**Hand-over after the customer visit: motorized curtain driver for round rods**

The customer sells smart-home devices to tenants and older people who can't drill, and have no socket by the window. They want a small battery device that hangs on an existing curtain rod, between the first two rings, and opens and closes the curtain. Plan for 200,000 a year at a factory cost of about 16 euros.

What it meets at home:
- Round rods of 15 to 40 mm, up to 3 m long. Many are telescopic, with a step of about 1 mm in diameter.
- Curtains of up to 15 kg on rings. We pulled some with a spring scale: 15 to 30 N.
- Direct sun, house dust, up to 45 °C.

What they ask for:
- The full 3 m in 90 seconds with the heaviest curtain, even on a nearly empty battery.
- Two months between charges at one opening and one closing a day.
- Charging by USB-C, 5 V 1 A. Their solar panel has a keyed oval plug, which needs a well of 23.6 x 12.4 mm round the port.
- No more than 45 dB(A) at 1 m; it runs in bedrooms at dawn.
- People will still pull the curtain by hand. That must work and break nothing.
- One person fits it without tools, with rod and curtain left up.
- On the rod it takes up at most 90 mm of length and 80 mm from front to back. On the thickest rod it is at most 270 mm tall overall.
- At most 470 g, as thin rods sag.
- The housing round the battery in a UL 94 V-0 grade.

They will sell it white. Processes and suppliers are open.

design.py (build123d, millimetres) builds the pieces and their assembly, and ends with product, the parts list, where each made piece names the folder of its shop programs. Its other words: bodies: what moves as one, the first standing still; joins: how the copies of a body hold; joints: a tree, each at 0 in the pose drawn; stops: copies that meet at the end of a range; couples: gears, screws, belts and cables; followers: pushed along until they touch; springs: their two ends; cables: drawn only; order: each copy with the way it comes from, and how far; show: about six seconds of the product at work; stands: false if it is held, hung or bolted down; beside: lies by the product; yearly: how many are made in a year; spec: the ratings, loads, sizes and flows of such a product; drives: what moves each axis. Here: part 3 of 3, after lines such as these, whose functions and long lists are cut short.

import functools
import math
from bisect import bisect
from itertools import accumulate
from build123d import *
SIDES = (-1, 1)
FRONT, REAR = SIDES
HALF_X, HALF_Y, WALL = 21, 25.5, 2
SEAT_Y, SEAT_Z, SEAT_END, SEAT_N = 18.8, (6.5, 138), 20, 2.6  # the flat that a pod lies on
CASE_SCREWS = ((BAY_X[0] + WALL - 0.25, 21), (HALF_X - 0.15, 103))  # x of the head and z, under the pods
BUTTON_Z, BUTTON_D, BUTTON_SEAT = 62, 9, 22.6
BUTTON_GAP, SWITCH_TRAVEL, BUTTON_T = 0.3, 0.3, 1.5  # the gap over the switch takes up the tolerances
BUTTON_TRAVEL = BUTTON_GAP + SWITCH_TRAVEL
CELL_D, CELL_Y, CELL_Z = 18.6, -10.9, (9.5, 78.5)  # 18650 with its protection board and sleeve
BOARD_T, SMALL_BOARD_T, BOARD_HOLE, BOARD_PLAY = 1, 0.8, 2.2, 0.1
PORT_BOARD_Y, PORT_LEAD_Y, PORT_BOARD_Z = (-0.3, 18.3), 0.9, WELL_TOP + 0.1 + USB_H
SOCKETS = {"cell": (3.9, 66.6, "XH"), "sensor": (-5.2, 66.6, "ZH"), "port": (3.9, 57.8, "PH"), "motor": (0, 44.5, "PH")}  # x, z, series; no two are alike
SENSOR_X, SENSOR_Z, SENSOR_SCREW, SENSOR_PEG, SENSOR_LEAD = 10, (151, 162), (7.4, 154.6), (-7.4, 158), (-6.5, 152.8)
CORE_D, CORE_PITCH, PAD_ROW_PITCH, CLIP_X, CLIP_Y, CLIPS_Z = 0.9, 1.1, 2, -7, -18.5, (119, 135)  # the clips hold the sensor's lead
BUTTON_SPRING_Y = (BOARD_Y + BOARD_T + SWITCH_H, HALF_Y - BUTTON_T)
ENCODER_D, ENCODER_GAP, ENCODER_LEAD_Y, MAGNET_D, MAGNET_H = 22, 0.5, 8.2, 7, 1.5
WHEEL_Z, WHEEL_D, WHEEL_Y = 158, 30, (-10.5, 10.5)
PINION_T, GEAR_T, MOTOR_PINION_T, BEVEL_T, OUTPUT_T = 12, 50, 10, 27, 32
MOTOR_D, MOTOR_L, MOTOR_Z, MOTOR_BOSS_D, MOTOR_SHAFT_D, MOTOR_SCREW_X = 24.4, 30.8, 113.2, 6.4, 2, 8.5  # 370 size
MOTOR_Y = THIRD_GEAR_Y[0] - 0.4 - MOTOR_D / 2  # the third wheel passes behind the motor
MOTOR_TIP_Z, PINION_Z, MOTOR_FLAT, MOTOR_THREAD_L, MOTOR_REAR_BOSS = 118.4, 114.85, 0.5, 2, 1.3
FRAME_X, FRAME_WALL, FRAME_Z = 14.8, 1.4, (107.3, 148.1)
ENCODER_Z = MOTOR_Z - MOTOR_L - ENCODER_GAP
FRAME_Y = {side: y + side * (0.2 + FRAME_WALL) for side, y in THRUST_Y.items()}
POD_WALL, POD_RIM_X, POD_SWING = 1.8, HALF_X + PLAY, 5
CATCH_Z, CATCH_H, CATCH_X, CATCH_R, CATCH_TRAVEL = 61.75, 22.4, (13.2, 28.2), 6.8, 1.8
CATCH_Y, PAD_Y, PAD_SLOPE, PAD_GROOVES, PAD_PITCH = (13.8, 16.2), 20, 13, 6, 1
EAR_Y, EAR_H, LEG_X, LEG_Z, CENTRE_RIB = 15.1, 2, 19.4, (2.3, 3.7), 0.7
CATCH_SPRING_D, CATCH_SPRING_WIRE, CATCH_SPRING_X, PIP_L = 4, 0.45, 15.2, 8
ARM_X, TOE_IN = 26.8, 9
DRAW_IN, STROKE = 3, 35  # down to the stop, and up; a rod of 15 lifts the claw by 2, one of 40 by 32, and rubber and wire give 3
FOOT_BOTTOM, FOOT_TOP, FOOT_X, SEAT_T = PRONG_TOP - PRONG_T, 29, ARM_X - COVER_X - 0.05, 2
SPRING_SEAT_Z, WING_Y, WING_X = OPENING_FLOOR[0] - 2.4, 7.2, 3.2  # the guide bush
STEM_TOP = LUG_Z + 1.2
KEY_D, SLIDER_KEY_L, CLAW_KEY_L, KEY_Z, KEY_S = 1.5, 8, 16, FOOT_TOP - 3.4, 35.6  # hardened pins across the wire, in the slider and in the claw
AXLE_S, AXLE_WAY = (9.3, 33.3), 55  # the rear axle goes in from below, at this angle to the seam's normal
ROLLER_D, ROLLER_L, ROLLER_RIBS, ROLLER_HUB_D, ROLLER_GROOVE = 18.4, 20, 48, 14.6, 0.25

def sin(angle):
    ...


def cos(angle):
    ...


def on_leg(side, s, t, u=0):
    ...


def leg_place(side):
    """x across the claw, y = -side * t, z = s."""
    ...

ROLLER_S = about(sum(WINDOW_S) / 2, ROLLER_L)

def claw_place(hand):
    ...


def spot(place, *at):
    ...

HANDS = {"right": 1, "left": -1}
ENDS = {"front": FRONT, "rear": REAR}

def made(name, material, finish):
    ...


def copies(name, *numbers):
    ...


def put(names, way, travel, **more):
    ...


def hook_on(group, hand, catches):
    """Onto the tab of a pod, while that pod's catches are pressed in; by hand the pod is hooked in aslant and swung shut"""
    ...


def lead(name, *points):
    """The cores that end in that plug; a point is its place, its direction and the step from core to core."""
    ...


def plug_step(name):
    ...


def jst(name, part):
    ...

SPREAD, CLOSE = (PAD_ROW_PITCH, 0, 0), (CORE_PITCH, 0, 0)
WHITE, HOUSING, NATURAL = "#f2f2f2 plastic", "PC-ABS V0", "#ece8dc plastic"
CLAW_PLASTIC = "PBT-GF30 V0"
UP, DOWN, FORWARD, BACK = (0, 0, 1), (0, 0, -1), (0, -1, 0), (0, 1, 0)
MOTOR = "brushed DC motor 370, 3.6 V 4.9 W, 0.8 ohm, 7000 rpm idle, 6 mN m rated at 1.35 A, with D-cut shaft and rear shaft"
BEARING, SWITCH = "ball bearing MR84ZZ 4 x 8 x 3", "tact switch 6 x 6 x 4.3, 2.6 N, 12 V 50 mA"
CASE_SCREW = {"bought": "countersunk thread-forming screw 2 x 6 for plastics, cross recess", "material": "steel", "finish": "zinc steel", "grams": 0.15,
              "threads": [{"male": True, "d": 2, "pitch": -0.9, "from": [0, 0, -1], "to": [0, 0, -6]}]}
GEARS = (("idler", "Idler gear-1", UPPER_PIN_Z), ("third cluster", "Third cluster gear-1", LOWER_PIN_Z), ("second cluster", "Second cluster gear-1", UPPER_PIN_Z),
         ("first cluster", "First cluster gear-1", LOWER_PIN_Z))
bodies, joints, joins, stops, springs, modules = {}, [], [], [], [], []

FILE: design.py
for n, (name, hand) in enumerate(HANDS.items(), 1):
    pod, arm, claw, pair = f"{name} pod", f"{name} arm", f"{name} claw", (2 * n - 1, 2 * n)
    outward, across_claw = Vector(hand, 0, 0), Vector(cos(TOE_IN), -hand * sin(TOE_IN), 0)
    cover_screws, keys = copies("Cover screw", *range(4 * n - 3, 4 * n + 1)), (f"Slider pin-{n}", f"Claw pin-{n}")
    bodies[pod] = [f"Pod shell-{n}", f"Pod cover-{n}", *cover_screws, *copies("Catch spring", *pair), f"Guide bush-{n}"]
    bodies[arm] = [f"Slider-{n}", f"Clamp spring-{n}"]
    bodies[claw] = [f"Wire arm-{n}", *keys, f"Right claw half-{n}", f"Left claw half-{n}", f"Claw cover-{n}", f"Roller pin-{n}"]
    joints += [
        # Swung out, the pod slides off its tab
        {"name": pod, "type": "hinge", "on": "main unit", "moves": pod, "at": [hand * HALF_X, 0, SEAT_Z[1] - 0.5], "axis": [0, -hand, 0], "range": [0, POD_SWING],
         "after": {f"{name} {end} catch": CATCH_TRAVEL for end in ENDS}, "holds_by": [f"Catch-{pair[0]}", "Front shell-1"]},
        {"name": arm, "type": "slide", "on": pod, "moves": arm, "at": [hand * ARM_X, 0, FOOT_TOP], "axis": UP, "range": [-DRAW_IN, STROKE]},
        # The rod squares the claw, at the middle of this range
        {"name": f"{name} swivel", "type": "hinge", "on": arm, "moves": claw, "at": [hand * ARM_X, 0, STEM_TOP], "axis": [0, 0, hand], "range": [0, 2 * TOE_IN], "holds_by": "load"}]
    stops += [{"joint": pod, "at": 0, "between": [f"Pod shell-{n}", "Rear shell-1"]},
              {"joint": arm, "at": -DRAW_IN, "between": [f"Slider-{n}", f"Pod shell-{n}"]}, {"joint": arm, "at": STROKE, "between": [f"Slider-{n}", f"Pod cover-{n}"]},
              *({"joint": f"{name} swivel", "at": end, "between": [keys[0], f"Slider-{n}"]} for end in (0, 2 * TOE_IN))]
    springs.append({"copy": f"Clamp spring-{n}", "from": [arm, [hand * ARM_X, 0, FOOT_TOP]], "to": [pod, [hand * ARM_X, 0, SPRING_SEAT_Z]]})
    # The claw's halves are welded by ultrasound
    joins += [[f"Left claw half-{n}", f"Right claw half-{n}", "weld"], *([key, f"Wire arm-{n}", "press"] for key in keys)]
    for k, (end, side) in zip(pair, ENDS.items()):
        roller, latch = f"{name} {end} roller", f"{name} {end} catch"
        bodies[roller], bodies[latch] = [f"Roller hub-{k}", f"Roller tread-{k}"], [f"Catch-{k}"]
        on_axle = [Vector(spot(claw_place(hand) * leg_place(side), 0, 0, s)) for s in ROLLER_S]
        joints += [{"name": roller, "type": "hinge", "on": claw, "moves": roller, "at": (on_axle[0] + on_axle[1]) / 2, "axis": (on_axle[1] - on_axle[0]).normalized()},
                   {"name": latch, "type": "slide", "on": pod, "moves": latch, "at": [hand * CATCH_SPRING_X, side * CATCH_Y[0], CATCH_Z], "axis": [0, -side, 0], "range": [0, CATCH_TRAVEL]}]
        stops += [{"joint": latch, "at": 0, "between": [f"Catch-{k}", f"Pod shell-{n}"]}, {"joint": latch, "at": CATCH_TRAVEL, "between": [f"Catch-{k}", f"Pod cover-{n}"]}]
        springs.append({"copy": f"Catch spring-{k}", "from": [pod, [hand * CATCH_SPRING_X, side * CENTRE_RIB, CATCH_Z]], "to": [latch, [hand * CATCH_SPRING_X, side * CATCH_Y[0], CATCH_Z]]})
        joins.append([f"Roller tread-{k}", f"Roller hub-{k}", "overmould"])
        modules += [{"group": roller, "steps": [{"put": [f"Roller hub-{k}"]}, put(f"Roller tread-{k}", (on_axle[1] - on_axle[0]).normalized(), 25)]},
                    {"group": latch, "steps": [{"put": [f"Catch-{k}"]}, put(f"Catch spring-{k}", (0, -side, 0), 15)]}]
    up_leg, under_leg = ({side: on_leg(side, s, t).rotate(Axis.Z, -hand * TOE_IN) for side in SIDES} for s, t in ((-1, 0), (0, -1)))
    modules += [
        {"group": f"{name} rear axle", "steps": [{"put": [f"@{name} rear roller"]}, put(f"Roller pin-{n}", up_leg[REAR], 25)]},
        # The left half lies on its flank, and seats each piece as it comes
        {"group": claw, "steps": [{"put": [f"Left claw half-{n}"]}, put(f"Claw cover-{n}", across_claw, 28),
                                  put(f"@{name} rear axle", across_claw * cos(AXLE_WAY) + under_leg[REAR] * sin(AXLE_WAY), 22), put(f"@{name} front roller", under_leg[FRONT], 16),
                                  put(f"Wire arm-{n}", -up_leg[FRONT], 37), put(keys[1], across_claw, 18), put(f"Right claw half-{n}", across_claw, 20)]},
        # The spring is squeezed on a mandrel; the bush, turned under the slider's lugs, then holds it
        {"group": arm, "steps": [{"put": [f"Slider-{n}"]}, put(f"Clamp spring-{n}", UP, 100), put(f"Guide bush-{n}", UP, 10, turn={"at": [hand * ARM_X, 0, SPRING_SEAT_Z], "axis": UP, "angle": 90})]},
        {"group": f"{name} latch", "steps": [{"put": [f"Pod cover-{n}"]}, *(put(f"@{name} {end} catch", outward, 12) for end in ENDS)]},
        # The pod lies on its back; the wire's hole shows through the slot in the slider's foot, and the runner backs the pin's pressing
        {"group": pod, "steps": [{"put": [f"Pod shell-{n}"]}, put(f"@{arm}", -outward, 22), put(f"@{claw}", UP, 120), put(keys[0], -hand * across_claw, 18),
                                 put(f"@{name} latch", -outward, 15), put(cover_screws, -outward, 18)]}]

product = {
    "name": "Curtain robot for round rods",
    "yearly": 200000,

    "pieces": {
        **dict([
            *(made(name, HOUSING, WHITE) for name in ("Front shell", "Rear shell", "Port surround", "Pairing button", "Pod shell", "Pod cover", "Claw cover")),
            *(made(name, CLAW_PLASTIC, WHITE) for name in ("Right claw half", "Left claw half")),
            made("Indicator window", "PC", "clear"), *(made(name, "foam", "black foam") for name in ("Cell pad", "End pad")), made("Isolator", "silicone", "grey rubber"),
            *(made(name, "FR4", "green plastic") for name in ("Main board", "Port board", "Encoder board", "Sensor board")),
            *(made(name, "PA6-GF30", "#3a3a3c plastic") for name in ("Front gear frame", "Rear gear frame")),
            made("Motor plate", "steel DC01", "zinc steel"), made("Motor pinion", "acetal (POM)", NATURAL), made("First cluster gear", "PA6", "#d9cfae plastic"),
            made("Second cluster gear", "acetal (POM)", NATURAL), made("Wheel shroud", "acetal (POM)", WHITE), made("Guide bush", "PA6", WHITE),
            *(made(name, "alloy steel 42CrMo4", "steel") for name in ("Third cluster gear", "Output gear")), made("Idler gear", "sintered steel", "steel"),
            made("Wheel shaft", "cold-heading steel C10C", "steel"), made("Wheel hub", "PA6-GF30", "#b4b6b8 plastic"), made("Tyre", "rubber EPDM", "#b4b6b8 rubber"),
            *(made(name, "acetal (POM)", WHITE) for name in ("Catch", "Slider")),
            *(made(name, "spring steel", "steel") for name in ("Catch spring", "Clamp spring", "Button spring")),
            made("Wire arm", "stainless spring steel 301", "stainless steel"), made("Roller hub", "acetal (POM)", "#77797c plastic"), made("Roller tread", "TPE", "#e8e8e8 rubber")]),
        "Motor": {"bought": MOTOR, "material": "steel", "finish": "zinc steel", "grams": 35,
                  "threads": [{"male": False, "d": 3, "pitch": 0.5, "from": [hand * MOTOR_SCREW_X, 0, 0], "to": [hand * MOTOR_SCREW_X, 0, -MOTOR_THREAD_L]} for hand in SIDES]},
        "Motor rotor": {"bought": MOTOR, "material": "steel", "finish": "steel", "grams": 16},
        "Encoder magnet": {"bought": "ferrite ring magnet 7 x 2 x 1.5, 6 poles", "material": "ferrite", "finish": "black plastic", "grams": 0.3},
        "Rod magnet": {"bought": "self-adhesive NdFeB N42 block magnet 20 x 10 x 3, poles on its large faces, nickel-plated", "material": "steel", "finish": "steel", "grams": 4.5},
        "Cell": {"bought": "lithium-ion battery 18650, 3.6 V 3350 mAh, 18.6 x 69, with protection board, PTC fuse, thermistor and three leads", "material": "steel", "finish": "#3d8fd6 plastic", "grams": 50},
        "USB socket": {"bought": "USB Type-C receptacle, upright, 6 contacts, 5 V 3 A", "material": "stainless steel", "finish": "stainless steel", "grams": 0.6},
        "Pairing switch": {"bought": SWITCH, "material": "PA6", "finish": "black plastic", "grams": 0.2},
        "Switch plunger": {"bought": SWITCH, "material": "PA6", "finish": "black plastic", "grams": 0.05},
        **{f"{name.capitalize()} {part}": jst(name, part) for name in SOCKETS for part in ("socket", "plug")},
        "Bearing inner ring": {"bought": BEARING, "material": "steel", "finish": "steel", "grams": 0.2},
        "Bearing outer ring": {"bought": BEARING, "material": "steel", "finish": "steel", "grams": 0.4},
        "Gear pin": {"bought": "hardened and ground pin 3 x 40", "material": "bearing steel 100Cr6", "finish": "steel", "grams": 2.2},
        "Bush": {"bought": "sintered bronze bush ISO 2795 3 x 5 x 5, oil-filled", "material": "sintered bronze", "finish": "bronze", "grams": 0.4},
        "Roller pin": {"bought": "ground stainless pin 4 x 24", "material": "stainless steel", "finish": "stainless steel", "grams": 2.4},
        **{name: {"bought": f"hardened stainless pin 1.5 x {length}, knurled in the middle", "material": "stainless steel", "finish": "stainless steel", "grams": round(0.014 * length, 2)}
           for name, length in (("Slider pin", SLIDER_KEY_L), ("Claw pin", CLAW_KEY_L))},
        "Motor screw": {"bought": "ISO7045 M3x3"},  # with a locking patch on its thread
        "Frame screw": {"bought": "TAPPING 2.2x22"}, "Board screw": {"bought": "TAPPING 2x6"}, "Sensor screw": {"bought": "TAPPING 2x5"},
        "Case screw": CASE_SCREW, "Cover screw": CASE_SCREW},
    "bodies": {
        "main unit": ["Rear shell-1"],
        "wheel": ["Wheel shaft-1", "Wheel hub-1", "Tyre-1", "Output gear-1", *copies("Bearing inner ring", 1, 2)],
        "idler": ["Idler gear-1", "Gear pin-2"], "third cluster": ["Third cluster gear-1", "Gear pin-1"],
        "second cluster": ["Second cluster gear-1", "Bush-5"], "first cluster": ["First cluster gear-1"],
        "rotor": ["Motor rotor-1", "Motor pinion-1", "Encoder magnet-1"],
        "button": ["Pairing button-1"], "plunger": ["Switch plunger-1"],
        **bodies},
    "joints": [
        {"name": "wheel", "type": "hinge", "on": "main unit", "moves": "wheel", "at": [0, 0, WHEEL_Z], "axis": BACK},
        *({"name": name, "type": "hinge", "on": "main unit", "moves": name, "at": [0, 0, z], "axis": BACK} for name, gear, z in GEARS),
        {"name": "rotor", "type": "hinge", "on": "main unit", "moves": "rotor", "at": [0, MOTOR_Y, MOTOR_Z], "axis": UP},
        {"name": "button", "type": "slide", "on": "main unit", "moves": "button", "at": [0, BUTTON_SEAT, BUTTON_Z], "axis": FORWARD, "range": [0, BUTTON_TRAVEL]},
        {"name": "plunger", "type": "slide", "on": "main unit", "moves": "plunger", "at": [0, BUTTON_SPRING_Y[0], BUTTON_Z], "axis": FORWARD, "range": [0, SWITCH_TRAVEL]},
        *joints],
    "couples": [
        {"follows": "idler", "drive": "wheel", "ratio": -OUTPUT_T / GEAR_T, "between": ["Idler gear-1", "Output gear-1"]},
        *({"follows": name, "drive": slower, "ratio": -GEAR_T / PINION_T, "between": [gear, mate]} for (slower, mate, _), (name, gear, z) in zip(GEARS, GEARS[1:])),
        {"follows": "rotor", "drive": "first cluster", "ratio": -BEVEL_T / MOTOR_PINION_T, "between": ["Motor pinion-1", "First cluster gear-1"]}],
    "followers": [{"joint": "plunger", "between": ["Switch plunger-1", "Pairing button-1"], "toward": -1}],
    # 125 : 1 at 70 %. Rated at 1.35 A; peak at the 1.66 A that the bridge lets through, which is a push of 43 N; speed without load.
    # The springs press the tyre on with 62 N on a rod of 15, 75 N on one of 25 and 93 N on one of 40; at a friction of 0.7 it pushes a ring with 32 to 34 N.
    "drives": [{"joint": "wheel", "by": ["Motor-1", "Motor rotor-1"], "rated": 0.52, "peak": 0.64, "speed": 336, "brake": False}],
    "stops": [{"joint": "button", "at": 0, "between": ["Pairing button-1", "Rear shell-1"]}, {"joint": "button", "at": BUTTON_TRAVEL, "between": ["Pairing button-1", "Switch plunger-1"]},
              *({"joint": "plunger", "at": end, "between": ["Switch plunger-1", "Pairing switch-1"]} for end in (0, SWITCH_TRAVEL)), *stops],
    "springs": [{"copy": "Button spring-1", "from": ["main unit", [0, BUTTON_SPRING_Y[0], BUTTON_Z]], "to": ["button", [0, BUTTON_SPRING_Y[1], BUTTON_Z]]}, *springs],
    "joins": [
        ["Wheel hub-1", "Wheel shaft-1", "overmould"], ["Tyre-1", "Wheel hub-1", "overmould"], ["Motor pinion-1", "Motor rotor-1", "press"], ["Encoder magnet-1", "Motor rotor-1", "glue"], ["Encoder board-1", "Motor-1", "solder"],
        ["USB socket-1", "Port board-1", "solder"], ["Pairing switch-1", "Main board-1", "solder"], ["Cell pad-1", "Front shell-1", "glue"], ["End pad-1", "Cell-1", "glue"],
        *([f"{name.capitalize()} socket-1", "Main board-1", "solder"] for name in SOCKETS),
        *([f"{name.capitalize()} plug-1", f"{name.capitalize()} socket-1", "press"] for name in SOCKETS),  # held by their contacts and detent ribs
        *([f"Bearing inner ring-{k}", "Wheel shaft-1", "press"] for k in (1, 2)),
        *([f"Bush-{k}", f"{end} gear frame-1", "press"] for k, end in enumerate(("Front", "Front", "Rear", "Rear"), 1)),
        ["Bush-5", "Second cluster gear-1", "press"], ["Third cluster gear-1", "Gear pin-1", "glue"], ["Idler gear-1", "Gear pin-2", "glue"],
        *joins],
    # Supply rails: VBUS 5 V 1 A from the USB socket, by the port lead, feeds the charger (0.6 A) on the main board's wide head. VBAT 3.6 V 2 A from the cell, behind its
    # protection board, feeds the H-bridge and the regulator. 3V0, 3 V 50 mA from the regulator, feeds radio module, accelerometer and three magnetic switches of 2 uA.
    # Motor: H-bridge DRV8213 (4 A, limited to 1.66 A), fed by VBAT, not by the regulator; two ways of the motor lead, by the encoder board. Encoder: two inputs of the module,
    # by the other four ways. The module reads the motor's current, and finds the curtain's end by its rise; the rod magnet sets the count to zero on every run.
    # Magnet sensor: one input, by the sensor lead. Reset switch and indicator: by the port lead. Pairing switch: on the main board.
    # There is no brake and no stop button: the module shorts the motor through the bridge. No lead crosses a joint.
    "cables": [
        *lead("cell", ((4.6, CELL_Y + 8, 28), (0.3, 0.4, 1), (0.95, -0.55, 0)), ((5.6, -1.6, 38), UP, CLOSE), ((SOCKETS["cell"][0], -0.6, 60), UP, plug_step("cell"))),
        *lead("port", ((0, PORT_LEAD_Y, PORT_BOARD_Z + BOARD_T), UP, SPREAD), ((0, 0.9, CASE_SCREWS[0][1]), UP, CLOSE), ((2.5, 0.2, 42), UP, CLOSE), ((SOCKETS["port"][0], 1.4, 52), UP, SPREAD)),
        *lead("motor", ((0, MOTOR_Y + ENCODER_LEAD_Y, ENCODER_Z - SMALL_BOARD_T), DOWN, SPREAD), ((-1, 2.4, 74), DOWN, CLOSE), ((-3.4, 1.4, 64), DOWN, CLOSE), ((-3.8, 2.2, 54.5), DOWN, CLOSE),
              ((-1, 3.2, 48), DOWN, SPREAD)),
        *lead("sensor", ((SENSOR_LEAD[0], FRAME_Y[FRONT] - SMALL_BOARD_T - CORE_D / 2, SENSOR_LEAD[1]), DOWN, SPREAD), *(((CLIP_X, CLIP_Y, z), DOWN, CLOSE) for z in (*CLIPS_Z[::-1], FRAME_Z[0])),
              ((-12, -14.5, 97), (-0.3, 0.6, -1), CLOSE), ((-15, -3, 87), (0, 1, -0.6), CLOSE), ((-10.5, 8, 79.4), (1, 0.2, -0.3), (0, -CORE_PITCH, 0)),
              ((-3.4, 7, 75), DOWN, (0.8, -0.8, 0)), ((-4.6, 5.4, 70), DOWN, plug_step("sensor")))],
    "order": [
        {"group": "motor", "steps": [
            {"put": ["Motor-1", "Motor rotor-1"]}, put("Motor plate-1", UP, 12), put(copies("Motor screw", 1, 2), UP, 8), put("Motor pinion-1", UP, 10),
            put("Encoder board-1", DOWN, 8), put("Encoder magnet-1", DOWN, 5)]},
        # Hub and tyre are moulded on in turn, like the rollers' treads
        {"group": "wheel", "steps": [
            {"put": ["Wheel shaft-1"]}, put("Wheel hub-1", FORWARD, 30), put("Tyre-1", FORWARD, 30), put("Wheel shroud-2", BACK, 20), put("Output gear-1", BACK, 10),
            put(["Bearing inner ring-1", "Bearing outer ring-1"], FORWARD, 6), put(["Bearing inner ring-2", "Bearing outer ring-2"], BACK, 6)]},
        {"group": "lower shaft", "steps": [{"put": ["Gear pin-1"]}, put("Third cluster gear-1", BACK, 14)]},
        {"group": "upper shaft", "steps": [{"put": ["Gear pin-2"]}, put("Idler gear-1", BACK, 10)]},
        {"group": "second cluster", "steps": [{"put": ["Second cluster gear-1"]}, put("Bush-5", FORWARD, 5)]},
        {"group": "front frame", "steps": [{"put": ["Front gear frame-1"]}, put(copies("Bush", 1, 2), BACK, 20)]},
        {"group": "drive", "steps": [
            {"put": ["Rear gear frame-1"]}, put(copies("Bush", 3, 4), FORWARD, 22), put("@upper shaft", FORWARD, 25), put("@lower shaft", FORWARD, 40),
            put("@wheel", FORWARD, 40), put("@motor", FORWARD, 35), put("First cluster gear-1", FORWARD, 30), put("Wheel shroud-1", FORWARD, 22), put("@second cluster", FORWARD, 35),
            put("@front frame", FORWARD, 25), put(copies("Frame screw", 1, 2, 3, 4), FORWARD, 25), put("Sensor board-1", FORWARD, 6), put("Sensor screw-1", FORWARD, 8),
            put(copies("Isolator", 1, 2), FORWARD, 6), put(copies("Isolator", 3, 4), BACK, 6)]},
        {"group": "main board", "steps": [
            {"put": ["Main board-1"]}, put(["Pairing switch-1", "Switch plunger-1"], BACK, 6), put([f"{name.capitalize()} socket-1" for name in SOCKETS], FORWARD, 8)]},
        {"group": "port", "steps": [{"put": ["Port board-1"]}, put("USB socket-1", DOWN, 8), put("Port surround-1", DOWN, 10)]},
        {"group": "front", "steps": [{"put": ["Front shell-1"]}, put("Cell pad-1", BACK, 35)]},
        {"group": "cell", "steps": [{"put": ["Cell-1"]}, put("End pad-1", DOWN, 5)]},
        *modules,
        {"group": "main unit", "steps": [
            {"put": ["Rear shell-1"]}, put("Pairing button-1", FORWARD, 32), put("Button spring-1", FORWARD, 32), put("Indicator window-1", FORWARD, 20), put("@main board", FORWARD, 30),
            put(copies("Board screw", 1, 2, 3), FORWARD, 25), put("@port", FORWARD, 25), put("@drive", FORWARD, 30),
            put(["Sensor plug-1", "Port plug-1", "Motor plug-1"], FORWARD, 20), put("Cell plug-1", FORWARD, 20), put("@cell", FORWARD, 15), put("@front", FORWARD, 30),
            put(copies("Case screw", 1, 3), (-1, 0, 0), 16), put(copies("Case screw", 2, 4), (1, 0, 0), 16)]},
        {"group": "half hung", "steps": [{"put": ["@right pod"]}, hook_on("@main unit", 1, (1, 2))]},
        {"put": ["@left pod"]}, hook_on("@half hung", -1, (3, 4)), put("Rod magnet-1", BACK, 10)],
    "show": [
        {"move": {**{f"{name} arm": 24 for name in HANDS}, **{f"{name} swivel": TOE_IN for name in HANDS}}, "seconds": 1.2},
        {"move": {f"{name} arm": 13 for name in HANDS}, "seconds": 0.6},
        {"move": {"wheel": 540, **{f"{name} {end} roller": -side * 540 * WHEEL_D / ROLLER_D for name in HANDS for end, side in ENDS.items()}}, "seconds": 1.8, "steady": True},
        {"move": {"wheel": 0, **{f"{name} {end} roller": 0 for name in HANDS for end in ENDS}}, "seconds": 1.8, "steady": True},
        {"move": {f"{name} {joint}": 0 for name in HANDS for joint in ("arm", "swivel")}, "seconds": 0.8}],
    "stands": False,  # it hangs on the rod
    "beside": ["Rod magnet-1"],
    "spec": {"size": [None, 71, 205],
             "grams": 386,
             "volts": 3.6, "watts": 4.9,
             # A curtain of 15 kg on its rings drags with 15 to 30 N: at the tyre, with 4 N for the rollers, and where the leading claw meets the ring
             "loads": [{"joint": "wheel", "newton_metres": 0.51}, {"on": "Right claw half-1", "newtons": 30, "way": [-1, 0, 0]}]},
}
